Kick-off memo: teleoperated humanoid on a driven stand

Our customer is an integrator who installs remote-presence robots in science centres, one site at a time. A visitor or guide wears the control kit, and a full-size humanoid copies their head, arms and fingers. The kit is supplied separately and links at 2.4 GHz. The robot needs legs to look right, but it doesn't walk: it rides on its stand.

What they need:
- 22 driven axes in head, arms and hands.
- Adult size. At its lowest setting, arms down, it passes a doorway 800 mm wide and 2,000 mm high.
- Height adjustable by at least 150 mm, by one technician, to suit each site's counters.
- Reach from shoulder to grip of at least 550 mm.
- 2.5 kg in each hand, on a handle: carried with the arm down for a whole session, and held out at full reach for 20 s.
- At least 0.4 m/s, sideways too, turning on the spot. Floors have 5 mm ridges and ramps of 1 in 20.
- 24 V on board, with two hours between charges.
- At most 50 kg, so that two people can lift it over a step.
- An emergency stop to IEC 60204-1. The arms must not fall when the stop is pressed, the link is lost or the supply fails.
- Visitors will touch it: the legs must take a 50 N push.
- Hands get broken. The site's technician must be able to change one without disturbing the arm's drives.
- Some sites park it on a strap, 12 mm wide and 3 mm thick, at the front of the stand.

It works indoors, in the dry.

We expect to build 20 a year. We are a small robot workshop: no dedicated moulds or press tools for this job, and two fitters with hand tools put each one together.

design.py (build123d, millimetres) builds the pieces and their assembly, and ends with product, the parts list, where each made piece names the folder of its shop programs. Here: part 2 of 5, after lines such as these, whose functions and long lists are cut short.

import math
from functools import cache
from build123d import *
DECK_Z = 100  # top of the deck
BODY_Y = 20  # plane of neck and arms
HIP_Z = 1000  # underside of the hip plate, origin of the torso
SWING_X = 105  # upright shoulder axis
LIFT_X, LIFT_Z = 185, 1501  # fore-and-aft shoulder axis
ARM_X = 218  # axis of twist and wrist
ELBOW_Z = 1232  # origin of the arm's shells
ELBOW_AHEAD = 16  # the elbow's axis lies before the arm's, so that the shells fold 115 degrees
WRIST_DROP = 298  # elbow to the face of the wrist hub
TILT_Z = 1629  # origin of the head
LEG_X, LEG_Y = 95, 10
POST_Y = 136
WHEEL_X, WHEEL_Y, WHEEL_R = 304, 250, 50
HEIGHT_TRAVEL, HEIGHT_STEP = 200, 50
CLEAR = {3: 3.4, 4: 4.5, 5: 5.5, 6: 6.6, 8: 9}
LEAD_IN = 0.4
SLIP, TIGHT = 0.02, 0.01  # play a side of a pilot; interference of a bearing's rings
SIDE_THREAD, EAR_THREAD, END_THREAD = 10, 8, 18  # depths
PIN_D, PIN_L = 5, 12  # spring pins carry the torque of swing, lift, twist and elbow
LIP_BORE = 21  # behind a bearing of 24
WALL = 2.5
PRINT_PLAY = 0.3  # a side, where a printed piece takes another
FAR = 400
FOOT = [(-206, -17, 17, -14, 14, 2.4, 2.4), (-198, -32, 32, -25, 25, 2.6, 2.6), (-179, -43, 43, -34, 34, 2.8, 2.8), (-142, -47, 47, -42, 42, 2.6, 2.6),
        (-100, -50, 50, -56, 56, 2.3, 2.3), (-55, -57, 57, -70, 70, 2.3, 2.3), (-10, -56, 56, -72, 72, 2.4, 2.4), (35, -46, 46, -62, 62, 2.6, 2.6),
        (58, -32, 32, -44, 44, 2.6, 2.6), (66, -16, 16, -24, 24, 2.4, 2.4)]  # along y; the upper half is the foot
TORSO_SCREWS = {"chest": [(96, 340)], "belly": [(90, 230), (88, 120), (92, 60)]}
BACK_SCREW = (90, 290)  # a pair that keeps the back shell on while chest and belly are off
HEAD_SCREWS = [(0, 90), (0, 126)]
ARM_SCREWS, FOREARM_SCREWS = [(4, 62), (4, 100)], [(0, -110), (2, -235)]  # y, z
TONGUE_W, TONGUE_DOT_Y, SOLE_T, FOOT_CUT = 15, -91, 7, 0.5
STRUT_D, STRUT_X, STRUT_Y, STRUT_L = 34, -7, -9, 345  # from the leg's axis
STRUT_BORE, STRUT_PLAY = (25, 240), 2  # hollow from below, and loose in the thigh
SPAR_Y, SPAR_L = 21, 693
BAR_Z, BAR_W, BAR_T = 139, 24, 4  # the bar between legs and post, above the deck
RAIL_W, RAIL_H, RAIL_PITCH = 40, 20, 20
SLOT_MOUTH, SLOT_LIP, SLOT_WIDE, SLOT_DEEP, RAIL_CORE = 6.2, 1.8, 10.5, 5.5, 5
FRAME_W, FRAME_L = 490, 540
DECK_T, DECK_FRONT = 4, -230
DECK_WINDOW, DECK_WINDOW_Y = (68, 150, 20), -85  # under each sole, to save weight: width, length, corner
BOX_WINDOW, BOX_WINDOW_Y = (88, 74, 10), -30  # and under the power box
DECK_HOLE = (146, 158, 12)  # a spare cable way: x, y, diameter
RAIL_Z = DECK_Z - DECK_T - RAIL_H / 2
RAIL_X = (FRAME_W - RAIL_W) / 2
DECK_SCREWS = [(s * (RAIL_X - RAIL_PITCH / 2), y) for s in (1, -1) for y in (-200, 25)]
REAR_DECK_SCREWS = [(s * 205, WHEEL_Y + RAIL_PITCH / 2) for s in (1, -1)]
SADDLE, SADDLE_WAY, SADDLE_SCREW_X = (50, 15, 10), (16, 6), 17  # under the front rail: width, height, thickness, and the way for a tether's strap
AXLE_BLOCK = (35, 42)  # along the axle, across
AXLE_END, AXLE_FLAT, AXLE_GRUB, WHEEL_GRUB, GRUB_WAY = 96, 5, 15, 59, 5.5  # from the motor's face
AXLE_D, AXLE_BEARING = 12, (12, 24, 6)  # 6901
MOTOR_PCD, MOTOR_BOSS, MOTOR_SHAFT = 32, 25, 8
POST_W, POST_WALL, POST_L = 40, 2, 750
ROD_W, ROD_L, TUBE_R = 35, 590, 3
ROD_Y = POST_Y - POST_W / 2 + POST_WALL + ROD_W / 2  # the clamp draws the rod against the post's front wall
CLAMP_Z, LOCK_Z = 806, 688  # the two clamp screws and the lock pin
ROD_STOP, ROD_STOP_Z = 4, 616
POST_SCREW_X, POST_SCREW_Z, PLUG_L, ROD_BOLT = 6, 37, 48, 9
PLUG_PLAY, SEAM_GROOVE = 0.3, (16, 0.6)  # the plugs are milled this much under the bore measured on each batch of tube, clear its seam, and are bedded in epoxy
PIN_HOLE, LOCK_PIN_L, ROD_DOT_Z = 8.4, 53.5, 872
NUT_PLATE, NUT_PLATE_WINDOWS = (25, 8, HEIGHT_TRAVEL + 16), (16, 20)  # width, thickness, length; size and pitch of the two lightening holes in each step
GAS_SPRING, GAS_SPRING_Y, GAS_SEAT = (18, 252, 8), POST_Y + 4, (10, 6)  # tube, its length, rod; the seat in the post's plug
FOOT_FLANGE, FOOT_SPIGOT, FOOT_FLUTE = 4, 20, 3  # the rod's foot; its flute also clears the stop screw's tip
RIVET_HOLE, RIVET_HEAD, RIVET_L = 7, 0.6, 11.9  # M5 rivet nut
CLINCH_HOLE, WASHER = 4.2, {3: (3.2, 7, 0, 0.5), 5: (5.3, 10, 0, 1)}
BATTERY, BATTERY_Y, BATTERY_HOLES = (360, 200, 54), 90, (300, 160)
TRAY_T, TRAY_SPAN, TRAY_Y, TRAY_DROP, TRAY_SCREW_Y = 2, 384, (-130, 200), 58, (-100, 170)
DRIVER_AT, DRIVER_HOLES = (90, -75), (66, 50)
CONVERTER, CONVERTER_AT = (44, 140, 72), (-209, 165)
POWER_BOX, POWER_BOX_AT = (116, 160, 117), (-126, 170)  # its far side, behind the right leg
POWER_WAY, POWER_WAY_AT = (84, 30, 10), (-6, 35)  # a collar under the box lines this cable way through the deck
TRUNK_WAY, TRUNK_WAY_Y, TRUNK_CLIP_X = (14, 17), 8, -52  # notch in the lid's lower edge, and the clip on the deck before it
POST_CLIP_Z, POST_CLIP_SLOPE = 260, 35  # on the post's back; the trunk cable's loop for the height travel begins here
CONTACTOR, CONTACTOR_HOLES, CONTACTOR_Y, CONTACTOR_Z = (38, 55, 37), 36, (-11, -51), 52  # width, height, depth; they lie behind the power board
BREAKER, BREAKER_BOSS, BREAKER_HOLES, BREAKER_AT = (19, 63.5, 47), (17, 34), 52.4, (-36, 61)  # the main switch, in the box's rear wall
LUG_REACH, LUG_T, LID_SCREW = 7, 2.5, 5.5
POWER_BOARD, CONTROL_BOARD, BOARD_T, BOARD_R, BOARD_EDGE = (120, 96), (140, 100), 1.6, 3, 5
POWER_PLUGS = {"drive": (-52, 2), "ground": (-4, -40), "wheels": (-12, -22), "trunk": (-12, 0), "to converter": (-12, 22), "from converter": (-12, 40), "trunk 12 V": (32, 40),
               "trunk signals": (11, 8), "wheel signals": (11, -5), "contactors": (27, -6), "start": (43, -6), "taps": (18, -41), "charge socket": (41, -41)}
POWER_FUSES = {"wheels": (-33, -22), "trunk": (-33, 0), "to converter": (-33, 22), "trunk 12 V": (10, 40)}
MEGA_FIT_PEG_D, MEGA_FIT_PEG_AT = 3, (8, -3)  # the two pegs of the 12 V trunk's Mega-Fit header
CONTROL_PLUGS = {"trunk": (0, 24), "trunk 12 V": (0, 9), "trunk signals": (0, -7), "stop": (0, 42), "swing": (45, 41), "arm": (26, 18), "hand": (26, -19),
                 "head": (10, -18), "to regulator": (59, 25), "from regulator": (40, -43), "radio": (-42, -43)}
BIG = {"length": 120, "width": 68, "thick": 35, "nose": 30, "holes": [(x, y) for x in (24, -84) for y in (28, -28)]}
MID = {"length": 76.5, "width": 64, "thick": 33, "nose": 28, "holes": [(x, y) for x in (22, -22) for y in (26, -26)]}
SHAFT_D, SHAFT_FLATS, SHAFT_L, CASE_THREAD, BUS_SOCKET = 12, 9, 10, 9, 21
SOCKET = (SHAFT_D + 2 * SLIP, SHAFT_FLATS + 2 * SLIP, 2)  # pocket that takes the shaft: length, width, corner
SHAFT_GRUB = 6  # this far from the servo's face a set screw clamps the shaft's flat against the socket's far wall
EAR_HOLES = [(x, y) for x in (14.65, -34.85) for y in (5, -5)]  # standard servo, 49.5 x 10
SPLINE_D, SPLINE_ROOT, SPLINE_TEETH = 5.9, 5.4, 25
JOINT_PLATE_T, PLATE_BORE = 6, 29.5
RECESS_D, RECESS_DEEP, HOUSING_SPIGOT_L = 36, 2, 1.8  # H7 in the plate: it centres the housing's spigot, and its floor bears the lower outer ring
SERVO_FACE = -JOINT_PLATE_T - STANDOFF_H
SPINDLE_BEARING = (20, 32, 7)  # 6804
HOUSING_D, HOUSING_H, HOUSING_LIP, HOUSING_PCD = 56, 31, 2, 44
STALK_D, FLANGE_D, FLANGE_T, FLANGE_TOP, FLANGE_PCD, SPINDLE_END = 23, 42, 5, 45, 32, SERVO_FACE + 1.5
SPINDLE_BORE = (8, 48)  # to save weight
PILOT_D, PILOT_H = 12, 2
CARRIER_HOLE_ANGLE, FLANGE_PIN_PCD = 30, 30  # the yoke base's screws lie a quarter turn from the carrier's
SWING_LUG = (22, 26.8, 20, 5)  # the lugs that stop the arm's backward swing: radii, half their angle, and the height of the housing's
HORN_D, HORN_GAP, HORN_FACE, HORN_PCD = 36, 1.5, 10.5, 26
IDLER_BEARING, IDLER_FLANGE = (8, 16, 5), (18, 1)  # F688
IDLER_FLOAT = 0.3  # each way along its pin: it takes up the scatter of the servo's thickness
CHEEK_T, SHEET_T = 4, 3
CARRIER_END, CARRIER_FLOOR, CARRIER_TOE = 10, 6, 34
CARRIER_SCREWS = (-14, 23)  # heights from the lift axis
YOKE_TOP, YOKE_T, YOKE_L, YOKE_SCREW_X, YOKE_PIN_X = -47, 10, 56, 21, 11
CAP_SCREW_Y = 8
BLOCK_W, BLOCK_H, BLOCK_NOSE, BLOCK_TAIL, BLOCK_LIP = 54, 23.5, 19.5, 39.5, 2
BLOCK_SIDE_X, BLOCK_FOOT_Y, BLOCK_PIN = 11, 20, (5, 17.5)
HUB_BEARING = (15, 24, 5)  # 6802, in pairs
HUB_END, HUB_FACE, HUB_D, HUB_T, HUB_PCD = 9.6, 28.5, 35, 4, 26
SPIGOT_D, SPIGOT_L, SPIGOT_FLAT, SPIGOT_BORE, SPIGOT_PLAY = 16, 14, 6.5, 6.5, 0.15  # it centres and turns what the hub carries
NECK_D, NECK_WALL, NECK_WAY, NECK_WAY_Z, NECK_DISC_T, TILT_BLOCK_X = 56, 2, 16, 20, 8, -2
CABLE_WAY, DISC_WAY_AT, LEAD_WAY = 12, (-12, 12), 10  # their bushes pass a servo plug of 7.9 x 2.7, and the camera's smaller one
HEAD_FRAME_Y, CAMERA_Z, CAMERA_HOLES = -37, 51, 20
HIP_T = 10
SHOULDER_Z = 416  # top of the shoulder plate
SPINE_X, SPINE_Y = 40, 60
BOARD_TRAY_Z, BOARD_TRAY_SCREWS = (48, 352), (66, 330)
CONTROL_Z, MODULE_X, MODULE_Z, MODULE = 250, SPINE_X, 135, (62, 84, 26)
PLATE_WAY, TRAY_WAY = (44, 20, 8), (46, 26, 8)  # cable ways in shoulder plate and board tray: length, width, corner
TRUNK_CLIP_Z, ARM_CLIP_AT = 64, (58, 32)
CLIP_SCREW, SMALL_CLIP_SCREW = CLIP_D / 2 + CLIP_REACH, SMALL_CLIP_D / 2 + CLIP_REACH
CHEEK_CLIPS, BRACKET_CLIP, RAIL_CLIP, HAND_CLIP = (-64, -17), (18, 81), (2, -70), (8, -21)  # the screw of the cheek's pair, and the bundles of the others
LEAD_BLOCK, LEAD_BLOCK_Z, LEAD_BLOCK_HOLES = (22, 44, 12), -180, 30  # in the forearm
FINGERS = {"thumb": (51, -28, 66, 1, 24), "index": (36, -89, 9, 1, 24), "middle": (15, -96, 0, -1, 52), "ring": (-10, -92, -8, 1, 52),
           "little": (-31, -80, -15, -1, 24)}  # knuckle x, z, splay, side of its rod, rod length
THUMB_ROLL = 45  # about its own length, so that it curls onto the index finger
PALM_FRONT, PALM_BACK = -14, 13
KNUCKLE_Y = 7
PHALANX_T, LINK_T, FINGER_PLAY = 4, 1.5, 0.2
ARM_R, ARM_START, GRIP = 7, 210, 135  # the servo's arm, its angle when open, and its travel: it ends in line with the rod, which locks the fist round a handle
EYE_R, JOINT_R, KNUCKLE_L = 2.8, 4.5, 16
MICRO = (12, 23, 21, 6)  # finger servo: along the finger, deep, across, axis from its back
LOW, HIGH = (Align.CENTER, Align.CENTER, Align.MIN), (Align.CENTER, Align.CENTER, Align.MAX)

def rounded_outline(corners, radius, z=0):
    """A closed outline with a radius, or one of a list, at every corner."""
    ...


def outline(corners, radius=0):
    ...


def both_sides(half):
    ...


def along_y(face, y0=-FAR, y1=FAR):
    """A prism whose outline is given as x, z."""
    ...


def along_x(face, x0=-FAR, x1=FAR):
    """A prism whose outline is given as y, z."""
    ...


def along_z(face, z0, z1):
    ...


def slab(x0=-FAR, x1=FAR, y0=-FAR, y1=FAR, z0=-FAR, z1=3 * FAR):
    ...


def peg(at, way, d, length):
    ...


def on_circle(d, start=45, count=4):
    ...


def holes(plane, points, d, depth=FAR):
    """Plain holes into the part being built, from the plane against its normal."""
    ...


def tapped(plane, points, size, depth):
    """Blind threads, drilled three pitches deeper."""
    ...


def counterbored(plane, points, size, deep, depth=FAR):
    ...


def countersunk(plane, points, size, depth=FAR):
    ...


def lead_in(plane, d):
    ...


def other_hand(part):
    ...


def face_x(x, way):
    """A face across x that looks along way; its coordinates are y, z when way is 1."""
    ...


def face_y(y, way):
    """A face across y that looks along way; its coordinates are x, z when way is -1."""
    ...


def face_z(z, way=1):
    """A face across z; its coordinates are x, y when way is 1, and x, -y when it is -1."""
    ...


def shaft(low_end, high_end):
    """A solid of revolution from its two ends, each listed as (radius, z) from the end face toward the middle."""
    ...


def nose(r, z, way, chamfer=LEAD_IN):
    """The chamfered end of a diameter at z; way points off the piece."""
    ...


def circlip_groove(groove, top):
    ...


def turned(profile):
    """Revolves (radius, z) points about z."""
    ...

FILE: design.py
def make_sole():
    with BuildPart() as sole:
        with BuildSketch():
            with BuildLine():
                side = [(x1 + 1, y) for y, _, x1, *_ in FOOT[1:-1]]
                Spline([(0, FOOT[0][0] - 3), *side, (0, FOOT[-1][0] + 3), *[(-x, y) for x, y in side[::-1]]], periodic=True)
            make_face()
        extrude(amount=SOLE_T)
        with BuildSketch(Plane.XY.offset(SOLE_T)):
            with Locations((0, -95)):
                RectangleRounded(70, 180, 25)
        extrude(amount=WALL - SOLE_T, mode=Mode.SUBTRACT)
        holes(face_z(SOLE_T), [(x, SPAR_Y) for x in (RAIL_PITCH / 2, -RAIL_PITCH / 2)], CLEAR[6])
    return sole.part


# ---------------------------------------------------------------- stand

CORES = [(s * RAIL_PITCH / 2, 0) for s in (1, -1)]
MOTOR_X = FRAME_W / 2 - AXLE_BLOCK[0]
INNER_L = FRAME_L - 2 * RAIL_W
HEAD_SUNK = 6.5  # a screw's head bears on the profile's core
TRUNK_OUT_Y = POWER_BOX_AT[1] + TRUNK_WAY_Y


def corners(length, width, x=0, y=0):
    return [(x + a * length / 2, y + b * width / 2) for a, b in ((1, 1), (-1, 1), (-1, -1), (1, -1))]


@cache
def rail_section():
    lip, shoulder, floor = (RAIL_H / 2 - d for d in (SLOT_LIP, 2 * SLOT_LIP, SLOT_DEEP))
    heel = SLOT_WIDE / 2 - (shoulder - floor)
    slot = outline(both_sides([(heel, floor), (SLOT_WIDE / 2, shoulder), (SLOT_WIDE / 2, lip), (SLOT_MOUTH / 2, lip), (SLOT_MOUTH / 2, RAIL_H)]))
    cell = RAIL_PITCH / 2
    hollow = [(cell - SLOT_WIDE / 2 - SLOT_LIP, lip), (cell - SLOT_WIDE / 2 - SLOT_LIP, shoulder - 0.5), (cell - floor, heel)]
    with BuildSketch() as section:
        RectangleRounded(RAIL_W, RAIL_H, 1.5)
        add([Pos(x, 0) * Rot(0, 0, a) * slot for x, _ in CORES for a in (0, 180, -90 if x > 0 else 90)], mode=Mode.SUBTRACT)
        add(outline(both_sides(hollow + [(x, -y) for x, y in hollow[::-1]])), mode=Mode.SUBTRACT)
        with Locations(*CORES):
            Circle(RAIL_CORE / 2, mode=Mode.SUBTRACT)
    return section.face()


def rail(length, ends=(1, -1)):
    """A length of profile along z from 0, its cores tapped M6 at the given ends."""
    with BuildPart() as bar:
        extrude(rail_section(), length, dir=(0, 0, 1))
        for way in ends:
            holes(face_z(length * (way > 0), way), CORES, 6, END_THREAD)
    return bar.part


def make_side_rail():
    return rail(INNER_L)


def make_centre_rail():
    with BuildPart() as bar:
        add(rail(INNER_L))
        counterbored(face_y(-RAIL_H / 2, -1), corners(RAIL_PITCH, RAIL_PITCH, 0, INNER_L / 2 - POST_Y), 6, HEAD_SUNK)
    return bar.part


def make_end_rail():
    with BuildPart() as bar:
        add(rail(FRAME_W, ()))
        counterbored(face_x(RAIL_W / 2, 1), [(0, FRAME_W / 2 + at + x) for at in (-RAIL_X, 0, RAIL_X) for x, _ in CORES], 6, HEAD_SUNK)
        counterbored(face_y(RAIL_H / 2, 1), [(x, FRAME_W / 2 + at) for at in (-RAIL_X, RAIL_X) for x, _ in CORES], 5, HEAD_SUNK)
    return bar.part


def make_leg_spar():
    return rail(SPAR_L, (-1,))


def make_spine_post():
    return rail(SHOULDER_Z - JOINT_PLATE_T - HIP_T)


def lug_screws(size, at=(0, 0)):
    return [(at[0], at[1] + s * (size[1] / 2 + LUG_REACH)) for s in (1, -1)]


def make_deck():
    with BuildPart() as deck:
        with BuildSketch():
            add(outline(corners(FRAME_W, FRAME_L / 2 - DECK_FRONT, 0, (FRAME_L / 2 + DECK_FRONT) / 2), 2))
        extrude(amount=DECK_T)
        top = face_z(DECK_T)
        holes(top, DECK_SCREWS + REAR_DECK_SCREWS, CLEAR[5])
        holes(top, [DECK_HOLE[:2]], DECK_HOLE[2])
        holes(top, corners(RAIL_PITCH, RAIL_PITCH, 0, POST_Y) + [(s * LEG_X + x, LEG_Y + SPAR_Y) for s in (1, -1) for x, _ in CORES], CLEAR[6])
        holes(top, lug_screws(CONVERTER, CONVERTER_AT) + lug_screws(POWER_BOX, POWER_BOX_AT) + [(TRUNK_CLIP_X, TRUNK_OUT_Y + CLIP_SCREW)], 3)
        with BuildSketch():
            add(Pos(*POWER_BOX_AT) * Pos(*POWER_WAY_AT) * cable_way(POWER_WAY, WALL))
            with Locations(*pair(LEG_X, DECK_WINDOW_Y)):
                RectangleRounded(*DECK_WINDOW)
            with Locations((POWER_BOX_AT[0], POWER_BOX_AT[1] + BOX_WINDOW_Y)):
                RectangleRounded(*BOX_WINDOW)
        extrude(amount=DECK_T, mode=Mode.SUBTRACT)
    return deck.part


def make_tether_saddle():
    """Its y runs up to the rail's underside."""
    (width, height, thick), (way, deep) = SADDLE, SADDLE_WAY
    with BuildPart() as saddle:
        with BuildSketch():
            add(outline(both_sides([(width / 2, -height), (width / 2, 0), (way / 2, 0), (way / 2, -deep)]), [2, 1, 1, 2, 2, 1, 1, 2]))
        extrude(amount=thick)
        holes(face_y(-height, -1), pair(SADDLE_SCREW_X, thick / 2), CLEAR[5])
    return saddle.part


def quarter_bend(centre, start, t, length):
    """A right-angle bend of inner radius t, as a face turned from the angle start; it runs along z from 0."""
    ring = Face(Wire([Edge.make_line((t, 0, 0), (2 * t, 0, 0)), Edge.make_line((2 * t, 0, 0), (2 * t, 0, length)),
                      Edge.make_line((2 * t, 0, length), (t, 0, length)), Edge.make_line((t, 0, length), (t, 0, 0))]))
    return Pos(*centre) * Rot(0, 0, start) * Solid.revolve(ring, 90, Axis.Z)


DRIVER_SCREWS = [p for s in (1, -1) for p in corners(*DRIVER_HOLES, s * DRIVER_AT[0], DRIVER_AT[1])[::2]]


def make_battery_tray():
    """From the underside of its floor."""
    t, half, lip = TRAY_T, TRAY_SPAN / 2, RAIL_X + 2
    outer = [(half, 0), (half, TRAY_DROP - t), (lip, TRAY_DROP - t), (lip, TRAY_DROP), (half - t, TRAY_DROP), (half - t, t)]
    radii = [2 * t, t, 0, 0, 2 * t, t]
    with BuildPart() as tray:
        add(along_y(outline(both_sides(outer), radii + radii[::-1]), *TRAY_Y))
        holes(face_z(TRAY_DROP), [(s * DECK_SCREWS[0][0], y) for s in (1, -1) for y in TRAY_SCREW_Y] + corners(*BATTERY_HOLES, 0, BATTERY_Y), CLEAR[5])
        holes(face_z(t), DRIVER_SCREWS, CLINCH_HOLE)
        with BuildSketch():
            with Locations(*pair(74, BATTERY_Y)):
                RectangleRounded(124, 150, 15)
            with Locations((0, DRIVER_AT[1])):
                RectangleRounded(84, 70, 15)
        extrude(amount=t, mode=Mode.SUBTRACT)
        add([along_x(outline(corners(130, 22, y, TRAY_DROP / 2), 8)) for y in (sum(TRAY_Y) / 2 + s * 78 for s in (1, -1))], mode=Mode.SUBTRACT)  # windows in its walls
    return tray.part


AXLE_TOP = RAIL_Z - RAIL_H / 2 - WHEEL_R
AXLE_RINGS, AXLE_SEAT = (3, AXLE_BLOCK[0] - 2 - AXLE_BEARING[2]), AXLE_BEARING[1] + SLIP  # H7: the outer rings stand still under the load, and slide in


def make_axle_block():
    """From the motor's face."""
    length, width = AXLE_BLOCK
    with BuildPart() as block:
        with BuildSketch():
            add(outline([(-width / 2, -width / 2), (width / 2, -width / 2), (width / 2, AXLE_TOP), (-width / 2, AXLE_TOP)], [5, 5, 1, 1]))
        extrude(amount=length)
        back = face_z(0, -1)
        holes(back, [(0, 0)], MOTOR_BOSS + 0.1, AXLE_RINGS[0])  # centring boss of the 42 mm gear motor
        holes(back, [(0, 0)], AXLE_SEAT, AXLE_RINGS[1] + AXLE_BEARING[2])  # two 6901 bearings
        lead_in(face_z(AXLE_RINGS[0], -1), AXLE_SEAT)
        holes(back, [(0, 0)], LIP_BORE)
        holes(back, on_circle(MOTOR_PCD), CLEAR[4])
        tapped(face_y(AXLE_TOP, 1), [(x, RAIL_X - MOTOR_X) for x, _ in CORES], 5, 8)
        holes(face_y(-width / 2, -1), [(0, AXLE_GRUB)], GRUB_WAY, width / 2)  # reaches the set screw
    return block.part


AXLE_R, AXLE_SHOULDER, AXLE_COLLAR = (AXLE_D + TIGHT) / 2, 7.75, 9.5
axle_collar = lambda z, way: [(AXLE_R, z), (AXLE_SHOULDER, z), (AXLE_SHOULDER, z + way), (AXLE_COLLAR, z + way)]  # the shoulder touches the inner ring only
AXLE_INNER = [*nose(AXLE_R, AXLE_RINGS[0], -1), *axle_collar(AXLE_RINGS[0] + AXLE_BEARING[2], 1)]
AXLE_OUTER = [*nose(AXLE_R - SLIP, AXLE_END, 1), (AXLE_R - SLIP, AXLE_BLOCK[0]), (AXLE_R, AXLE_BLOCK[0] - 1), *axle_collar(AXLE_RINGS[1], -1)]
AXLE_BORE = (21, 23)  # reamed and drilled depth
AXLE_FLAT_L, CENTRE_HOLE = 12, 2


def make_axle():
    with BuildPart() as axle:
        add(shaft(AXLE_INNER, AXLE_OUTER))
        holes(face_z(AXLE_RINGS[0], -1), [(0, 0)], MOTOR_SHAFT, AXLE_BORE[0])
        holes(face_z(AXLE_RINGS[0], -1), [(0, 0)], MOTOR_SHAFT - 0.2, AXLE_BORE[1])
        add(turned([(0, AXLE_END - CENTRE_HOLE), (CENTRE_HOLE * math.tan(math.radians(30)), AXLE_END), (0, AXLE_END)]), mode=Mode.SUBTRACT)
        holes(face_y(-AXLE_COLLAR, -1), [(0, AXLE_GRUB)], 5, AXLE_COLLAR)
        add(slab(y1=-AXLE_FLAT, z0=WHEEL_GRUB - AXLE_FLAT_L / 2, z1=WHEEL_GRUB + AXLE_FLAT_L / 2), mode=Mode.SUBTRACT)  # flat for the wheel's set screw
    return axle.part


def square_tube(width, length):
    with BuildPart() as tube:
        with BuildSketch():
            RectangleRounded(width, width, TUBE_R)
            RectangleRounded(width - 2 * POST_WALL, width - 2 * POST_WALL, TUBE_R - POST_WALL, mode=Mode.SUBTRACT)
        extrude(amount=length)
    return tube.part


def pair(x, z):
    return [(x, z), (-x, z)]


POST_CLIP_WAY = Vector(1, 0, 0).rotate(Axis.Y, -POST_CLIP_SLOPE)
POST_CLIP_SCREW = (CLIP_SCREW * POST_CLIP_WAY.Z, POST_CLIP_Z - DECK_Z - CLIP_SCREW * POST_CLIP_WAY.X)


def make_post():
    with BuildPart() as post:
        add(square_tube(POST_W, POST_L))
        front = face_y(-POST_W / 2, -1)
        for way in (1, -1):
            holes(face_y(way * POST_W / 2, way), pair(POST_SCREW_X, POST_SCREW_Z), CLEAR[5], 4)
        holes(front, [(0, BAR_Z)], RIVET_HOLE, 4)
        holes(face_y(POST_W / 2 - 4, -1), [POST_CLIP_SCREW], 3)
        holes(face_y(POST_W / 2, 1), [(0, ROD_STOP_Z - DECK_Z)], ROD_STOP, 4)
        holes(front, pair(POST_SCREW_X, CLAMP_Z - DECK_Z), CLEAR[5], 4)
        holes(face_x(POST_W / 2, 1), [(ROD_Y - POST_Y, LOCK_Z - DECK_Z)], PIN_HOLE)
    return post.part


ROD_FOOT = HIP_Z - ROD_L
ROD_DROPS = range(0, HEIGHT_TRAVEL + 1, HEIGHT_STEP)
ROD_SLOT = (6, HEIGHT_TRAVEL + ROD_STOP, ROD_STOP_Z - ROD_FOOT - HEIGHT_TRAVEL / 2)  # for the stop screw: width, length, middle
CLAMP_HOLES = [at for drop in ROD_DROPS for at in pair(POST_SCREW_X, CLAMP_Z - ROD_FOOT - drop)]  # a pair for each height


def make_height_rod():
    width, length, middle = ROD_SLOT
    with BuildPart() as rod:
        add(square_tube(ROD_W, ROD_L))
        with BuildSketch(Plane.XZ):
            with Locations((0, middle)):
                SlotOverall(length, width, rotation=90)
        extrude(amount=-ROD_W, mode=Mode.SUBTRACT)
        holes(face_y(-ROD_W / 2, -1), CLAMP_HOLES, CLEAR[5], 4)
        holes(face_y(-ROD_W / 2, -1), [(0, ROD_DOT_Z - ROD_FOOT)], CLEAR[5], 4)
        holes(face_x(ROD_W / 2, 1), [(0, LOCK_Z - ROD_FOOT - drop) for drop in ROD_DROPS], PIN_HOLE)
        for way in (1, -1):
            holes(face_y(way * ROD_W / 2, way), pair(POST_SCREW_X, ROD_L - POST_SCREW_Z), CLEAR[5], 4)
    return rod.part


def plug_width(tube):
    return tube - 2 * POST_WALL - PLUG_PLAY


def seam_groove(width, length, deep=SEAM_GROOVE[1]):
    """A round flute that clears what is left of the tube's weld seam."""
    d = SEAM_GROOVE[0]
    holes(face_z(length), [(0, (width + d) / 2 - deep)], d, length)


def plug(tube, bolt):
    """Closes a square tube, from its end face along z."""
    width = plug_width(tube)
    with BuildPart() as block:
        with BuildSketch():
            RectangleRounded(width, width, 2)
        extrude(amount=PLUG_L)
        seam_groove(width, PLUG_L)
        tapped(face_z(0, -1), corners(2 * bolt, 2 * bolt), 6, END_THREAD)
        for way in (1, -1):
            tapped(face_y(way * width / 2, way), pair(POST_SCREW_X, POST_SCREW_Z), 5, 10)
    return block.part


def make_post_plug():
    top, seat = face_z(PLUG_L), [(0, GAS_SPRING_Y - POST_Y)]
    with BuildPart() as block:
        add(plug(POST_W, RAIL_PITCH / 2))
        holes(top, seat, *GAS_SEAT)
        add(Solid.make_cone(GAS_SEAT[0] / 2 + 2, GAS_SEAT[0] / 2 - 1, 3, Plane(top.from_local_coords(seat[0]), z_dir=(0, 0, -1))), mode=Mode.SUBTRACT)  # catches the gas spring's rod
    return block.part


def make_rod_plug():
    return plug(ROD_W, ROD_BOLT)


def make_rod_foot():
    """From the rod's end face; the gas spring pushes on its flange."""
    spigot = plug_width(ROD_W)
    with BuildPart() as block:
        with BuildSketch():
            RectangleRounded(ROD_W - 1, ROD_W - 1, TUBE_R)
        extrude(amount=-FOOT_FLANGE)
        with BuildSketch():
            RectangleRounded(spigot, spigot, 2)
        extrude(amount=FOOT_SPIGOT)
        seam_groove(spigot, FOOT_SPIGOT, FOOT_FLUTE)
        holes(face_z(FOOT_SPIGOT), [(0, GAS_SPRING_Y - ROD_Y)], 6)
    return block.part


def make_nut_plate():
    """Bonded inside the rod: two screws squeeze the rod's front wall between it and the post. Its z runs from the rod's end face."""
    (_, thick, _), (window, pitch), top = NUT_PLATE, NUT_PLATE_WINDOWS, CLAMP_Z - ROD_FOOT
    front = face_y(-thick / 2, -1)
    with BuildPart() as plate:
        with Locations((0, 0, top - HEIGHT_TRAVEL / 2)):
            Box(*NUT_PLATE)
        holes(front, CLAMP_HOLES, 5)
        holes(front, [(0, top - drop + (HEIGHT_STEP + s * pitch) / 2) for drop in ROD_DROPS[1:] for s in (1, -1)], window)
    return plate.part


def make_leg_bar():
    with BuildPart() as bar:
        with BuildSketch():
            RectangleRounded(2 * LEG_X + RAIL_W, BAR_W, 4)
        extrude(amount=BAR_T)
        holes(face_z(BAR_T), [(0, 0)] + [(s * LEG_X + x, 0) for s in (1, -1) for x, _ in CORES], CLEAR[5])
    return bar.part


def make_hip_strut():
    with BuildPart() as strut:
        Cylinder(STRUT_D / 2, STRUT_L, align=HIGH)
        tapped(face_z(0), [(0, 0)], 8, 24)
        holes(face_z(-STRUT_L, -1), [(0, 0)], *STRUT_BORE)
    return strut.part


def board_holes(size, x=0, y=0):
    return corners(size[0] - 2 * BOARD_EDGE, size[1] - 2 * BOARD_EDGE, x, y)


def bare_board(size, plugs, pegs=()):
    with BuildPart() as board:
        with BuildSketch():
            RectangleRounded(*size, BOARD_R)
        extrude(amount=BOARD_T)
        holes(face_z(BOARD_T), board_holes(size), 3.2)
        holes(Plane((*plugs["trunk 12 V"], BOARD_T)), pair(*MEGA_FIT_PEG_AT), MEGA_FIT_PEG_D)
        if pegs:
            holes(face_z(BOARD_T), pegs, 2.4)
    return board.part


def make_power_board():
    return bare_board(POWER_BOARD, POWER_PLUGS, list(POWER_FUSES.values()))


def make_control_board():
    return bare_board(CONTROL_BOARD, CONTROL_PLUGS)


BOX_BACK, BOX_RIM = WALL - POWER_BOX[0] / 2, POWER_BOX[0] / 2 - WALL
BOX_BOARD_X, BOX_BOARD_AT = BOX_BACK + CONTACTOR[2] + 5.5, (8, 61)
LID_SCREWS = corners(POWER_BOX[1] - 2 * LID_SCREW, POWER_BOX[2] - 2 * LID_SCREW, 0, POWER_BOX[2] / 2)
START_Z, CHARGE_Z, PANEL_X, CONVERTER_WAY = 85, 50, 30, (22, 88)
CONTACTOR_SCREWS, BREAKER_SCREWS = ([(0, s * pitch / 2) for s in (1, -1)] for pitch in (CONTACTOR_HOLES, BREAKER_HOLES))


def make_power_box():
    """Open toward +x, with room over the board for mated plugs and their leads' bends. Its inside and back are."""
    width, length, height = POWER_BOX
    pillars, rear = board_holes(POWER_BOARD, *BOX_BOARD_AT), face_y(length / 2, 1)
    with BuildPart() as box:
        add(along_x(outline(corners(length, height, 0, height / 2), 3), -width / 2, BOX_RIM))
        add(along_x(outline(corners(length - 2 * WALL, height - 2 * WALL, 0, height / 2), 1), BOX_BACK), mode=Mode.SUBTRACT)
        add([peg((BOX_RIM, y, z), (-1, 0, 0), 9, 16) for y, z in LID_SCREWS])
        add([peg((BOX_BACK, y, z), (1, 0, 0), 9, BOX_BOARD_X - BOX_BACK) for y, z in pillars])
        add([along_z(outline(corners(20, 20, x, y - math.copysign(3, y)), 3), 0, LUG_T) for x, y in lug_screws(POWER_BOX)])
        holes(face_x(BOX_RIM, 1), LID_SCREWS, 2.3, 10)
        holes(face_x(BOX_BOARD_X, 1), pillars, 2.3, 9)
        holes(face_x(BOX_BACK, 1), [(y, CONTACTOR_Z + z) for y in CONTACTOR_Y for _, z in CONTACTOR_SCREWS], CLEAR[4])
        holes(face_z(LUG_T), lug_screws(POWER_BOX), CLEAR[3], LUG_T)
        add(along_z(Pos(*POWER_WAY_AT) * cable_way(POWER_WAY, WALL - 0.5), -DECK_T - 1, 0))
        add(along_z(Pos(*POWER_WAY_AT) * cable_way(POWER_WAY), -FAR, WALL), mode=Mode.SUBTRACT)
        add(along_y(outline(corners(*(side + 2 * PRINT_PLAY for side in BREAKER_BOSS), *BREAKER_AT)), length / 2 - WALL), mode=Mode.SUBTRACT)
        holes(rear, [(-BREAKER_AT[0], BREAKER_AT[1] + z) for _, z in BREAKER_SCREWS], CLEAR[3], WALL)
        holes(rear, [(-PANEL_X, START_Z)], 12.3, WALL)
        holes(rear, [(-PANEL_X, CHARGE_Z)], 16.3, WALL)
        holes(face_y(-length / 2, -1), [CONVERTER_WAY], 14, WALL)  # the converter's leads pass with their bare ends
    return box.part


def make_power_lid():
    _, length, height = POWER_BOX
    with BuildPart() as lid:
        with BuildSketch():
            add(outline(corners(length, height, 0, height / 2), 3))
            with Locations((-30, 85)):
                with GridLocations(0, 8, 1, 4):
                    SlotOverall(44, 3, mode=Mode.SUBTRACT)
            with Locations((TRUNK_WAY_Y, 0)):
                SlotOverall(2 * TRUNK_WAY[1], TRUNK_WAY[0], rotation=90, mode=Mode.SUBTRACT)  # the lid comes off over the trunk cable
        extrude(amount=WALL)
        holes(face_z(WALL), LID_SCREWS, 3.2)
    return lid.part


# ---------------------------------------------------------------- torso frame

SPINE_SCREWS = [(s * SPINE_X, SPINE_Y + y) for s in (1, -1) for y, _ in CORES]
STRUTS = pair(LEG_X + STRUT_X, LEG_Y + STRUT_Y - BODY_Y)
BLOCK_FEET = [(0, BLOCK_FOOT_Y), (0, -BLOCK_FOOT_Y)]


def make_hip_plate():
    with BuildPart() as plate:
        with BuildSketch():
            add(outline(both_sides([(104, -35), (104, -3), (56, 50), (56, 82), (26, 108), (26, 134)]), 8))
            add(outline(both_sides([(64, -18), (22, 34)]), 8), mode=Mode.SUBTRACT)
        extrude(amount=HIP_T)
        holes(face_z(HIP_T), SPINE_SCREWS + corners(2 * ROD_BOLT, 2 * ROD_BOLT, 0, ROD_Y - BODY_Y), CLEAR[6])
        holes(face_z(HIP_T), STRUTS, CLEAR[8])
    return plate.part


def spindle_holes(plane, case_holes):
    """The servo's screws have play in their holes: its shaft centres it on the spindle before they are tightened."""
    holes(plane, [(0, 0)], PLATE_BORE)
    holes(plane, [(0, 0)], RECESS_D, RECESS_DEEP)
    lead_in(plane, RECESS_D)
    holes(plane, on_circle(HOUSING_PCD, 0), 4)
    holes(plane, case_holes, CLEAR[4])


def cable_way(size, grow=0):
    length, width, corner = size
    return outline(corners(length + 2 * grow, width + 2 * grow), corner + grow)

def make_shoulder_plate():
    with BuildPart() as plate:
        with BuildSketch():
            add(outline(both_sides([(146, -36), (146, 36), (92, 36), (54, 82)]), [24, 24, 10, 8, 8, 10, 24, 24]))
            add(outline(corners(22, 59, 0, 10), 2), mode=Mode.SUBTRACT)  # the pan servo hangs through
            add(Pos(0, SPINE_Y) * cable_way(PLATE_WAY), mode=Mode.SUBTRACT)
        extrude(amount=JOINT_PLATE_T)
        for s in (1, -1):
            spindle_holes(Plane((s * SWING_X, 0, JOINT_PLATE_T), x_dir=(s, 0, 0), z_dir=(0, 0, 1)), BIG["holes"])
        top = face_z(JOINT_PLATE_T)
        holes(top, SPINE_SCREWS, CLEAR[6])
        holes(top, pair(ARM_CLIP_AT[0], ARM_CLIP_AT[1] - CLIP_SCREW), 3)
        countersunk(face_z(0, -1), [(y, x) for x, y in BLOCK_FEET], 4)
    return plate.part


MODULE_SCREWS = [p for s in (1, -1) for p in lug_screws(MODULE, (s * MODULE_X, MODULE_Z))]
TRAY_FIXINGS = [(s * SPINE_X, z) for s in (1, -1) for z in BOARD_TRAY_SCREWS]


def make_board_tray():
    low, high = BOARD_TRAY_Z
    with BuildPart() as tray:
        with BuildSketch():
            add(outline(both_sides([(100, low), (96, 140), (96, 220), (104, high)]), 5))
            add(outline(corners(104, 68, 0, CONTROL_Z), 10), mode=Mode.SUBTRACT)
            add([outline(corners(44, 66, x, z), 10) for x, z in pair(MODULE_X, MODULE_Z)], mode=Mode.SUBTRACT)
            add(Pos(0, BOARD_TRAY_SCREWS[1]) * cable_way(TRAY_WAY), mode=Mode.SUBTRACT)
        extrude(amount=SHEET_T)
        top = face_z(SHEET_T)
        holes(top, [p for points in TORSO_SCREWS.values() for x, z in points for p in pair(x, z)], CLEAR[4])
        holes(top, TRAY_FIXINGS, CLEAR[5])
        holes(top, pair(*BACK_SCREW), 4)
        holes(top, board_holes(CONTROL_BOARD, 0, CONTROL_Z) + MODULE_SCREWS + [(CLIP_SCREW, TRUNK_CLIP_Z)], 3)
    return tray.part


# ---------------------------------------------------------------- joints

SPINDLE_RINGS = (-RECESS_DEEP, HOUSING_H - HOUSING_LIP - SPINDLE_BEARING[2])
SPINDLE_GROOVE, HUB_GROOVE = (19, 1.3), (14.3, 1.1)  # DIN 471 circlips 20 and 15
HUB_RING = BLOCK_H - BLOCK_LIP - 2 * HUB_BEARING[2]
SOCKET_DEEP = SHAFT_L - HORN_GAP


SPINDLE_R, HUB_R = ((bearing[0] + TIGHT) / 2 for bearing in (SPINDLE_BEARING, HUB_BEARING))
HUB_SEAT, CHEEK_SEAT = (bearing[1] - TIGHT for bearing in (HUB_BEARING, IDLER_BEARING))
SEAT_R, SEAT_TOP_Z, HOUSING_WELL = (SPINDLE_BEARING[1] - TIGHT) / 2, HOUSING_H - HOUSING_LIP, 6
HOUSING_END, HOUSING_SPIGOT_R = -HOUSING_SPIGOT_L, RECESS_D / 2 - SLIP
HOUSING_BORE = [(SEAT_R + LEAD_IN, HOUSING_END), (SEAT_R, HOUSING_END + LEAD_IN), (SEAT_R, SEAT_TOP_Z), (PLATE_BORE / 2, SEAT_TOP_Z), (PLATE_BORE / 2, HOUSING_H)]  # two 6804 bearings
HOUSING_FOOT = [*nose(HOUSING_SPIGOT_R, HOUSING_END, -1), (HOUSING_SPIGOT_R, 0), *nose(HOUSING_D / 2, 0, -1)]
HOUSING_TOP = nose(HOUSING_D / 2, HOUSING_H, 1, 1)
SPACER_RING = (PLATE_BORE / 2 - 0.25, SPINDLE_BEARING[1] / 2 - 0.1, SPINDLE_RINGS[1] - SPINDLE_RINGS[0] - SPINDLE_BEARING[2])  # radii and length
SLEEVE_BORE, SLEEVE_R, SLEEVE_STEP = SPINDLE_R + 0.1, SPACER_RING[0] - 0.5, 4
sleeve_end = lambda z, way: [*nose(STALK_D / 2, z, way, 0.1), (STALK_D / 2, z - way * SLEEVE_STEP), (SLEEVE_R, z - way * SLEEVE_STEP)]
sleeve_mouth = lambda z, way: [(SLEEVE_BORE + LEAD_IN, z), (SLEEVE_BORE, z - way * LEAD_IN)]


def swing_lug(middle=0):
    """Its flanks are radii, so that two lugs meet face to face."""
    inner, outer, half, _ = SWING_LUG
    return outline([(r * math.cos(a := math.radians(middle + turn)), r * math.sin(a)) for r, way in ((inner, 1), (outer, -1)) for turn in (-way * half, 0, way * half)])


def make_spindle_housing():
    with BuildPart() as housing:
        add(turned([*HOUSING_FOOT, *HOUSING_TOP[::-1], *HOUSING_BORE[::-1]]))
        add(along_z(swing_lug(45), HOUSING_H - 1, HOUSING_H + SWING_LUG[3]))  # between two screws; idle at the twist
        counterbored(face_z(HOUSING_H), on_circle(HOUSING_PCD, 0), 4, HOUSING_WELL)
    return housing.part


def make_bearing_spacer():
    inner, outer, length = SPACER_RING
    with BuildPart() as spacer:
        with BuildSketch():
            Circle(outer)
            Circle(inner, mode=Mode.SUBTRACT)
        extrude(amount=length)
    return spacer.part


def make_inner_spacer():
    """It backs the upper inner ring while the spindle is pressed in; its belly centres it in the outer spacer."""
    length = SPACER_RING[2]
    with BuildPart() as spacer:
        add(turned([*sleeve_mouth(0, -1)[::-1], *sleeve_end(0, -1), *sleeve_end(length, 1)[::-1], *sleeve_mouth(length, 1)]))
    return spacer.part


def socket_outline(grow=0, z=0):
    """Its play lies on the set screw's side, so that the clamped shaft runs true."""
    length, width, corner = SOCKET
    return rounded_outline(corners(length + 2 * grow, width + 2 * grow, 0, -SLIP), corner + grow, z)


def shaft_socket(z, depth, servo_face):
    add(Solid.extrude(Face(socket_outline(0, z)), (0, 0, depth)), mode=Mode.SUBTRACT)
    add(Solid.make_loft([socket_outline(LEAD_IN, z), socket_outline(0, z + LEAD_IN)], ruled=True), mode=Mode.SUBTRACT)
    holes(face_y(0, 1), [(0, servo_face + SHAFT_GRUB)], 5)


SPINDLE_SHAFT = [*nose(SPINDLE_R - SLIP, SPINDLE_END, -1), (SPINDLE_R - SLIP, SPINDLE_RINGS[0] - 1), (SPINDLE_R, SPINDLE_RINGS[0]), (SPINDLE_R, SEAT_TOP_Z),
                 (STALK_D / 2, SEAT_TOP_Z), (STALK_D / 2, FLANGE_TOP - FLANGE_T), (FLANGE_D / 2, FLANGE_TOP - FLANGE_T)]
SPINDLE_HEAD = [*nose(PILOT_D / 2 - SLIP, FLANGE_TOP + PILOT_H, 1), (PILOT_D / 2 - SLIP, FLANGE_TOP), (FLANGE_D / 2, FLANGE_TOP)]
SPINDLE_SOCKET = SERVO_FACE + SHAFT_L - SPINDLE_END + 0.5
FLANGE_SCREWS = corners(*(FLANGE_PCD * f(math.radians(CARRIER_HOLE_ANGLE)) for f in (math.cos, math.sin)))
FLANGE_PINS, FLANGE_PIN_OUT = pair(FLANGE_PIN_PCD / 2, 0), 1.5  # the pins stand out so far under the flange
quarter_turn = lambda points: [(-y, x) for x, y in points]


def make_spindle():
    with BuildPart() as spindle:
        add(shaft(SPINDLE_SHAFT, SPINDLE_HEAD))
        circlip_groove(SPINDLE_GROOVE, SPINDLE_RINGS[0])
        holes(face_z(FLANGE_TOP), FLANGE_SCREWS, CLEAR[4], FLANGE_T)  # for the carrier block
        holes(face_z(FLANGE_TOP), quarter_turn(FLANGE_SCREWS), 4, FLANGE_T)  # for the yoke base
        holes(face_z(FLANGE_TOP), FLANGE_PINS, PIN_D, FLANGE_T)
        shaft_socket(SPINDLE_END, SPINDLE_SOCKET, SERVO_FACE)
        holes(face_z(SPINDLE_END, -1), [(0, 0)], *SPINDLE_BORE)
    return spindle.part


HORN_BACK = nose(HORN_D / 2, HORN_GAP, -1)
HORN_FRONT = [*nose(CHEEK_SEAT / 2 - SLIP, HORN_FACE + CHEEK_T, 1), (CHEEK_SEAT / 2 - SLIP, HORN_FACE), (HORN_D / 2, HORN_FACE)]


def make_horn():
    """From the servo's face."""
    with BuildPart() as horn:
        add(shaft(HORN_BACK, HORN_FRONT))
        holes(face_z(HORN_FACE + CHEEK_T), [(0, 0)], CLEAR[5])
        holes(face_z(HORN_FACE), on_circle(HORN_PCD), 4)
        holes(face_z(HORN_FACE), [(HORN_PCD / 2, 0)], PIN_D)
        shaft_socket(HORN_GAP, SOCKET_DEEP, 0)
    return horn.part


IDLER_SEAT, IDLER_FOOT_R, IDLER_NECK_R, IDLER_BORE = HORN_FACE - IDLER_FLANGE[1], 7.75, 5.1, 5.2
IDLER_FOOT = nose(IDLER_FOOT_R, 0, -1)
IDLER_R, IDLER_STOP, IDLER_END = IDLER_BEARING[0] / 2 - TIGHT / 2, IDLER_SEAT - IDLER_FLOAT, IDLER_SEAT + IDLER_BEARING[2] + IDLER_FLOAT
IDLER_TOP = [*nose(IDLER_R, IDLER_END, 1), (IDLER_R, IDLER_STOP), (IDLER_NECK_R, IDLER_STOP), (IDLER_NECK_R, IDLER_STOP - 1), (IDLER_FOOT_R, IDLER_STOP - 1)]


def make_idler_pin():
    """From the servo's back."""
    with BuildPart() as pin:
        add(shaft(IDLER_FOOT, IDLER_TOP))
        holes(face_z(0, -1), [(0, 0)], IDLER_BORE)
    return pin.part


CARRIER_BACK = BIG["nose"] - BIG["length"] - CARRIER_END  # from the lift axis
CARRIER_BOTTOM = -BIG["width"] / 2 - CARRIER_FLOOR
CARRIER_FIXINGS = [(CARRIER_BACK + CARRIER_END / 2, z) for z in CARRIER_SCREWS]


def make_carrier_block():
    """From the lift axis: x outward, y up, z across the servo."""
    top, toe, half = BIG["width"] / 2, SWING_X - LIFT_X + CARRIER_TOE, BIG["thick"] / 2
    wall = CARRIER_BACK + CARRIER_END
    with BuildPart() as block:
        add(along_z(outline([(CARRIER_BACK, CARRIER_BOTTOM), (toe, CARRIER_BOTTOM), (toe, -top), (wall, -top), (wall, top), (CARRIER_BACK, top)], [1, 1, 1, 5, 1, 1]), -half, half))
        under = Plane((SWING_X - LIFT_X, CARRIER_BOTTOM, 0), x_dir=(1, 0, 0), z_dir=(0, -1, 0))
        add(under * along_z(swing_lug(), -1, FLANGE_TOP - HOUSING_H - 1))  # passes 1 mm over the housing
        holes(under, [(0, 0)], PILOT_D)
        lead_in(under, PILOT_D)
        holes(under, [(x, y) for x, y in FLANGE_SCREWS if x > 0], 4)
        tapped(under, [(x, y) for x, y in FLANGE_SCREWS if x < 0], 4, 6.5)
        holes(under, FLANGE_PINS, PIN_D, CARRIER_FLOOR + 1)
        for way in (1, -1):
            tapped(face_z(way * half, way), [(x, way * z) for x, z in CARRIER_FIXINGS], 4, SIDE_THREAD)
    return block.part


def carrier_cheek(window):
    top, front = BIG["width"] / 2, BIG["nose"] + 2
    with BuildPart() as cheek:
        with BuildSketch():
            add(outline([(CARRIER_BACK, CARRIER_BOTTOM), (CARRIER_BACK + 55, CARRIER_BOTTOM), (CARRIER_BACK + 62, -top), (front, -top), (front, top), (CARRIER_BACK, top)], [1, 6, 6, 11, 11, 1]))
            Circle(HORN_D / 2 + 1, mode=Mode.SUBTRACT)
            if window:  # for the bus plugs
                add(outline(corners(26, 14, BIG["nose"] - BIG["length"] + BUS_SOCKET), 3), mode=Mode.SUBTRACT)
        extrude(amount=SHEET_T)
        holes(face_z(SHEET_T), BIG["holes"] + CARRIER_FIXINGS, CLEAR[4])
        if window:
            holes(face_z(SHEET_T), [CHEEK_CLIPS], 3)
    return cheek.part


def make_front_cheek():
    return carrier_cheek(False)


def make_rear_cheek():
    return carrier_cheek(True)


def horn_holes(t, at=(0, 0), pin_side=1):
    """A cheek takes either the horn's pilot, screws and pin, or the F688 idler bearing."""
    plane = Plane((*at, t))
    holes(plane, [(0, 0)], CHEEK_SEAT)
    for mouth in (plane, Plane((*at, 0), z_dir=(0, 0, -1))):
        lead_in(mouth, CHEEK_SEAT)
    holes(plane, on_circle(HORN_PCD), CLEAR[4])
    holes(plane, [(pin_side * HORN_PCD / 2, 0)], PIN_D)


YOKE_X = ARM_X - LIFT_X
YOKE_FIXINGS, YOKE_PINS = ([(YOKE_X + s * x, YOKE_TOP - YOKE_T / 2) for s in (1, -1)] for x in (YOKE_SCREW_X, YOKE_PIN_X))
YOKE_HALF = BIG["thick"] / 2 + HORN_FACE


def make_yoke_cheek():
    left, right, low = YOKE_X - YOKE_L / 2, YOKE_X + YOKE_L / 2, YOKE_TOP - YOKE_T
    with BuildPart() as cheek:
        with BuildSketch():
            add(outline([(left, low), (right, low), (right, YOKE_TOP + 4), (12, 23), (-23, 23), (-23, -14)], [2, 2, 8, 20, 20, 20]))
        extrude(amount=CHEEK_T)
        horn_holes(CHEEK_T)
        holes(face_z(CHEEK_T), YOKE_FIXINGS, CLEAR[4])
        holes(face_z(CHEEK_T), YOKE_PINS, PIN_D)
    return cheek.part


def make_yoke_base():
    with BuildPart() as base:
        with BuildSketch():
            RectangleRounded(YOKE_L, 2 * YOKE_HALF, 1)
        extrude(amount=YOKE_T)
        holes(face_z(YOKE_T), [(0, 0)], PILOT_D)
        lead_in(face_z(0, -1), PILOT_D)
        holes(face_z(YOKE_T), FLANGE_SCREWS, CLEAR[4])
        holes(face_z(YOKE_T), quarter_turn(FLANGE_PINS), PIN_D)
        for way in (1, -1):
            tapped(face_y(way * YOKE_HALF, way), pair(YOKE_SCREW_X, YOKE_T / 2), 4, SIDE_THREAD)
            holes(face_y(way * YOKE_HALF, way), pair(YOKE_PIN_X, YOKE_T / 2), PIN_D, PIN_L - CHEEK_T + 1)
        tapped(face_x(YOKE_L / 2, 1), pair(CAP_SCREW_Y, YOKE_T / 2), 4, 7.5)
    return base.part


def make_twist_plate():
    with BuildPart() as plate:
        with BuildSketch():
            RectangleRounded(58, MID["width"] + 2, 6)
        extrude(amount=JOINT_PLATE_T)
        spindle_holes(face_z(JOINT_PLATE_T), MID["holes"])
    return plate.part


TWIST_Z = LIFT_Z + YOKE_TOP - YOKE_T - FLANGE_TOP - ELBOW_Z  # top of the twist plate above the elbow
BRACKET_TOP = TWIST_Z + SERVO_FACE - MID["thick"]


@cache
def make_left_elbow_bracket():
    """Its flange points to the robot's left; each arm has one of each hand."""
    t, inner, half, front = SHEET_T, MID["thick"] / 2, MID["width"] / 2, -ELBOW_AHEAD - MID["nose"]
    leg = [(front, -half), (14, -half), (14, half), (29, 95), (29, BRACKET_TOP - 2 * t), (-29, BRACKET_TOP - 2 * t), (-29, half + 6), (-33, half), (front, half)]
    with BuildPart() as bracket:
        add(along_x(outline(leg, [6, 6, 20, 20, 0, 0, 3, 3, 6]), inner, inner + t))
        add(Plane.XZ.offset(-29) * quarter_bend((inner + 2 * t, BRACKET_TOP - 2 * t), 90, t, 58))
        add(along_z(outline([(inner + 2 * t, -29), (half + 2, -29), (half + 2, 29), (inner + 2 * t, 29)], [0, 4, 4, 0]), BRACKET_TOP - t, BRACKET_TOP))
        side = face_x(inner + t, 1)
        holes(side, [(-ELBOW_AHEAD, 0)], HORN_D + 2, t)
        holes(side, [(x - ELBOW_AHEAD, y) for x, y in MID["holes"]], CLEAR[4], t)
        holes(side, ARM_SCREWS + [(BRACKET_CLIP[0] - CLIP_SCREW, BRACKET_CLIP[1])], 3, t)
        holes(face_z(BRACKET_TOP), [(y, x) for x, y in MID["holes"] if y > 0], CLEAR[4], t)
    return bracket.part


def make_right_elbow_bracket():
    return other_hand(make_left_elbow_bracket())


WRIST_Z = HUB_FACE - WRIST_DROP  # the wrist block's origin
WRIST_FIXINGS, WRIST_PINS = pair(BLOCK_SIDE_X, WRIST_Z - BLOCK_H / 2), pair(BLOCK_PIN[0], WRIST_Z - BLOCK_PIN[1])


def make_forearm_rail():
    """Drawn as y, z of the arm."""
    y, end = -ELBOW_AHEAD, WRIST_Z - BLOCK_H
    edge = [(y - 19, 19), (y - 19, -10), (y - 8, -36), (-12, -120), (-11, -240), (-17, -268), (-17, end), (17, end), (17, -268), (13, -240), (12, -120), (y + 19, -30), (y + 19, 19)]
    with BuildPart() as side:
        with BuildSketch():
            add(outline(edge, [18, 20, 40, 80, 30, 10, 2, 2, 10, 30, 80, 80, 18]))
        extrude(amount=CHEEK_T)
        horn_holes(CHEEK_T, (y, 0), -1)
        holes(face_z(CHEEK_T), WRIST_FIXINGS, CLEAR[4])
        holes(face_z(CHEEK_T), WRIST_PINS, PIN_D)
        holes(face_z(CHEEK_T), FOREARM_SCREWS, 4)
        holes(face_z(CHEEK_T), [(RAIL_CLIP[0] - SMALL_CLIP_SCREW, RAIL_CLIP[1])], 3)
        holes(face_z(CHEEK_T), [(0, LEAD_BLOCK_Z + s * LEAD_BLOCK_HOLES / 2) for s in (1, -1)], CLEAR[3])
    return side.part


SERVO_POCKET = (43, 22, 3, -10.1, 9.5)  # length, width, corner, centre, depth
SEAT_RELIEF = 25  # the bearings pass the pocket's depth freely


def make_servo_block():
    half = BLOCK_W / 2
    edge, radii = [(BLOCK_NOSE, half), (-20, half), (-20, 15), (-BLOCK_TAIL, 15)], [3, 3, 6.5, 3]
    length, width, corner, centre, depth = SERVO_POCKET
    with BuildPart() as block:
        with BuildSketch():
            add(outline(edge + [(x, -y) for x, y in edge[::-1]], radii + radii[::-1]))
        extrude(amount=BLOCK_H)
        add(along_z(outline(corners(length, width, centre), corner), 0, depth), mode=Mode.SUBTRACT)
        under = face_z(0, -1)
        holes(under, [(0, 0)], HUB_SEAT, BLOCK_H - BLOCK_LIP)  # two 6802 bearings
        holes(under, [(0, 0)], SEAT_RELIEF, depth)
        lead_in(face_z(depth, -1), HUB_SEAT)
        holes(under, [(0, 0)], LIP_BORE)
        tapped(under, EAR_HOLES + BLOCK_FEET, 4, EAR_THREAD)
        for way in (1, -1):
            tapped(face_y(way * half, way), pair(BLOCK_SIDE_X, BLOCK_H / 2), 4, SIDE_THREAD)
            holes(face_y(way * half, way), pair(*BLOCK_PIN), PIN_D, PIN_L - CHEEK_T + 1)
    return block.part


def spline_outline():
    """The 25-tooth servo spline, with a pointed rib for each gap."""
    pitch, outer, inner = 360 / SPLINE_TEETH, SPLINE_D / 2 + 0.03, SPLINE_ROOT / 2
    return [(r * math.cos(a := math.radians(k * pitch + turn)), r * math.sin(a)) for k in range(SPLINE_TEETH) for r, turn in ((outer, -2.8), (inner, 0), (outer, 2.8))]


HUB_NECK_R = 8.5
HUB_SHAFT = [*nose(HUB_R, HUB_END, -1, 0.2), (HUB_R, BLOCK_H - BLOCK_LIP), (HUB_NECK_R, BLOCK_H - BLOCK_LIP), (HUB_NECK_R, HUB_FACE - HUB_T),
             (HUB_D / 2, HUB_FACE - HUB_T)]
SPIGOT_TOP = HUB_FACE + SPIGOT_L
HUB_TOP = [*nose(SPIGOT_D / 2, SPIGOT_TOP, 1, 1), (SPIGOT_D / 2, HUB_FACE), (HUB_D / 2, HUB_FACE)]


def make_hub():
    """It is pressed in bare. A disc or frame is screwed to its flange from outside, a palm to its spigot by one cross screw."""
    with BuildPart() as hub:
        add(shaft(HUB_SHAFT, HUB_TOP))
        circlip_groove(HUB_GROOVE, HUB_RING)
        add(slab(y0=SPIGOT_FLAT, z0=HUB_FACE), mode=Mode.SUBTRACT)
        add(along_z(outline(spline_outline()), HUB_END, HUB_FACE), mode=Mode.SUBTRACT)
        lead_in(face_z(HUB_END, -1), SPLINE_ROOT)
        holes(face_z(SPIGOT_TOP), [(0, 0)], SPIGOT_BORE, SPIGOT_L)
        holes(face_z(HUB_FACE), on_circle(HUB_PCD, 0), 3, HUB_T)
        holes(face_y(SPIGOT_FLAT, 1), [(0, HUB_FACE + SPIGOT_L / 2)], CLEAR[4], SPIGOT_FLAT)
        holes(face_y(0, 1), [(0, HUB_FACE + SPIGOT_L / 2)], 4)
    return hub.part


def spigot_way(turn=0):
    """The hole that takes a hub's spigot, with its flat toward y before the turn."""
    with BuildSketch() as way:
        Circle(SPIGOT_D / 2 + SPIGOT_PLAY)
        split(bisect_by=Plane.XZ.offset(-SPIGOT_FLAT - SPIGOT_PLAY))
    return Rot(0, 0, turn) * way.face()


# ---------------------------------------------------------------- neck and head frame

NECK_FOOT = SHOULDER_Z + HUB_FACE
NECK_L = TILT_Z - HIP_Z - BLOCK_W / 2 - NECK_FOOT
NECK_SCREWS = (90, 210, 330)
TILT_FIXINGS = [(TILT_BLOCK_X + BLOCK_H / 2, s * BLOCK_SIDE_X) for s in (1, -1)]


def radial(angle, r, z):
    way = Vector(1, 0, 0).rotate(Axis.Z, angle)
    return Plane(way * r + Vector(0, 0, z), x_dir=(0, 0, 1), z_dir=way)


def make_neck_tube():
    with BuildPart() as tube:
        with BuildSketch():
            Circle(NECK_D / 2)
            Circle(NECK_D / 2 - NECK_WALL, mode=Mode.SUBTRACT)
        extrude(amount=NECK_L)
        for angle in NECK_SCREWS:
            for z in (NECK_DISC_T / 2, NECK_L - NECK_DISC_T / 2):
                holes(radial(angle, NECK_D / 2, z), [(0, 0)], CLEAR[3], 5)
        holes(radial(90, NECK_D / 2, NECK_WAY_Z), [(0, 0)], NECK_WAY, 6)  # cable way
    return tube.part


def make_neck_disc():
    r = NECK_D / 2 - NECK_WALL - 0.15
    with BuildPart() as disc:
        Cylinder(r, NECK_DISC_T, align=LOW)
        top = face_z(NECK_DISC_T)
        add(along_z(spigot_way(), 0, NECK_DISC_T), mode=Mode.SUBTRACT)
        holes(top, on_circle(HUB_PCD, 0), CLEAR[3])
        holes(top, TILT_FIXINGS, CLEAR[4])
        holes(top, [DISC_WAY_AT], CABLE_WAY)
        for angle in NECK_SCREWS:
            tapped(radial(angle, r, NECK_DISC_T / 2), [(0, 0)], 3, 7)
    return disc.part


HEAD_FRAME_X = TILT_BLOCK_X + HUB_FACE
CAMERA_SCREWS = corners(CAMERA_HOLES, CAMERA_HOLES, 0, CAMERA_Z)[1::2]


def make_head_frame():
    """From the tilt axis."""
    t, x, y, low, high = SHEET_T, HEAD_FRAME_X, HEAD_FRAME_Y, 26, 74
    with BuildPart() as frame:
        add(along_x(outline([(y + t, low), (y + t + 12, low), (-18, -18), (18, -18), (18, 18), (y + t + 14, high), (y + t, high)], [0, 4, 14, 16, 16, 4, 0]), x, x + t))
        add(Pos(0, 0, low) * quarter_bend((x - t, y + t), 270, t, high - low))
        add(along_y(outline([(-22, low), (x - t, low), (x - t, high), (9, high), (9, 135), (-9, 135), (-9, 88), (-22, high)], [3, 0, 0, 3, 6, 6, 6, 3]), y - t, y))
        add(along_x(spigot_way(180), x, x + t), mode=Mode.SUBTRACT)
        holes(face_x(x + t, 1), on_circle(HUB_PCD, 0), CLEAR[3], t)
        front = face_y(y - t, -1)
        holes(front, HEAD_SCREWS, CLEAR[4], t)
        holes(front, CAMERA_SCREWS, CLEAR[3], t)
        holes(front, [(0, CAMERA_Z)], CABLE_WAY, t)
    return frame.part


# ---------------------------------------------------------------- hand

PLATE_NEAR, PLATE_FAR = FINGER_PLAY / 2, FINGER_PLAY / 2 + PHALANX_T
LINK_NEAR = PLATE_FAR + FINGER_PLAY
SERVO_TOP = 1
THUMB_Y = PALM_BACK - MICRO[0] / 2 * math.cos(math.radians(THUMB_ROLL)) - (MICRO[2] - SERVO_TOP) * math.sin(math.radians(THUMB_ROLL))  # its servo's edge lies under the hand plate
LONG_FINGERS = [name for name in FINGERS if name != "thumb"]


def finger_frame(name, hand=1):
    """Where a finger lies in the hand."""
    x, z, splay, side, _ = FINGERS[name]
    a, (y, roll) = math.radians(hand * splay), (KNUCKLE_Y, 0) if name in LONG_FINGERS else (THUMB_Y, THUMB_ROLL)
    flat = Plane((hand * x, y, z), x_dir=(math.sin(a), 0, -math.cos(a)), z_dir=(-math.cos(a), 0, -math.sin(a)))
    return Plane(Location(flat) * Rot(hand * roll, 0, 0)), -side * hand


def finger_room(name, x0, x1, y1, z0, z1):
    """Open toward the back of the finger, from where it is put in."""
    plane, side = finger_frame(name)
    return plane * slab(x0, x1, -40, y1, *sorted((side * z0, side * z1)))


def linkage_rooms(names, depth):
    """What the servos' arms, rods and cranks sweep, down to depth toward the palm side."""
    rooms, sweep = [], ARM_R + EYE_R + 0.7
    for name in names:
        rod = FINGERS[name][4]
        at_edge = rod < 30 and name in LONG_FINGERS
        outer = 20 if at_edge else 8
        rooms += [finger_room(name, -rod - sweep, -rod + sweep, depth, SERVO_TOP + 0.4, outer), finger_room(name, -12, 20, depth, -0.4, outer),
                  finger_room(name, -rod, 0, 0.5, LINK_NEAR - 0.6, outer if rod < 30 else LINK_NEAR + LINK_T + 0.6), finger_room(name, -5.5, 20, 30, -9, 9)]
    return rooms


def servo_faces(name):
    """Its two ends along the finger, its face on the palm side, and its middle across the palm's thickness.
    The thumb's servo lies along the thumb, the others stand across the palm."""
    wide, deep, _, back = MICRO
    behind, ahead, depth, thick = (wide / 2, wide / 2, deep - back, deep) if name in LONG_FINGERS else (deep - back, back, wide / 2, wide)
    rod = FINGERS[name][4]
    return -rod - behind, -rod + ahead, depth, depth - thick / 2
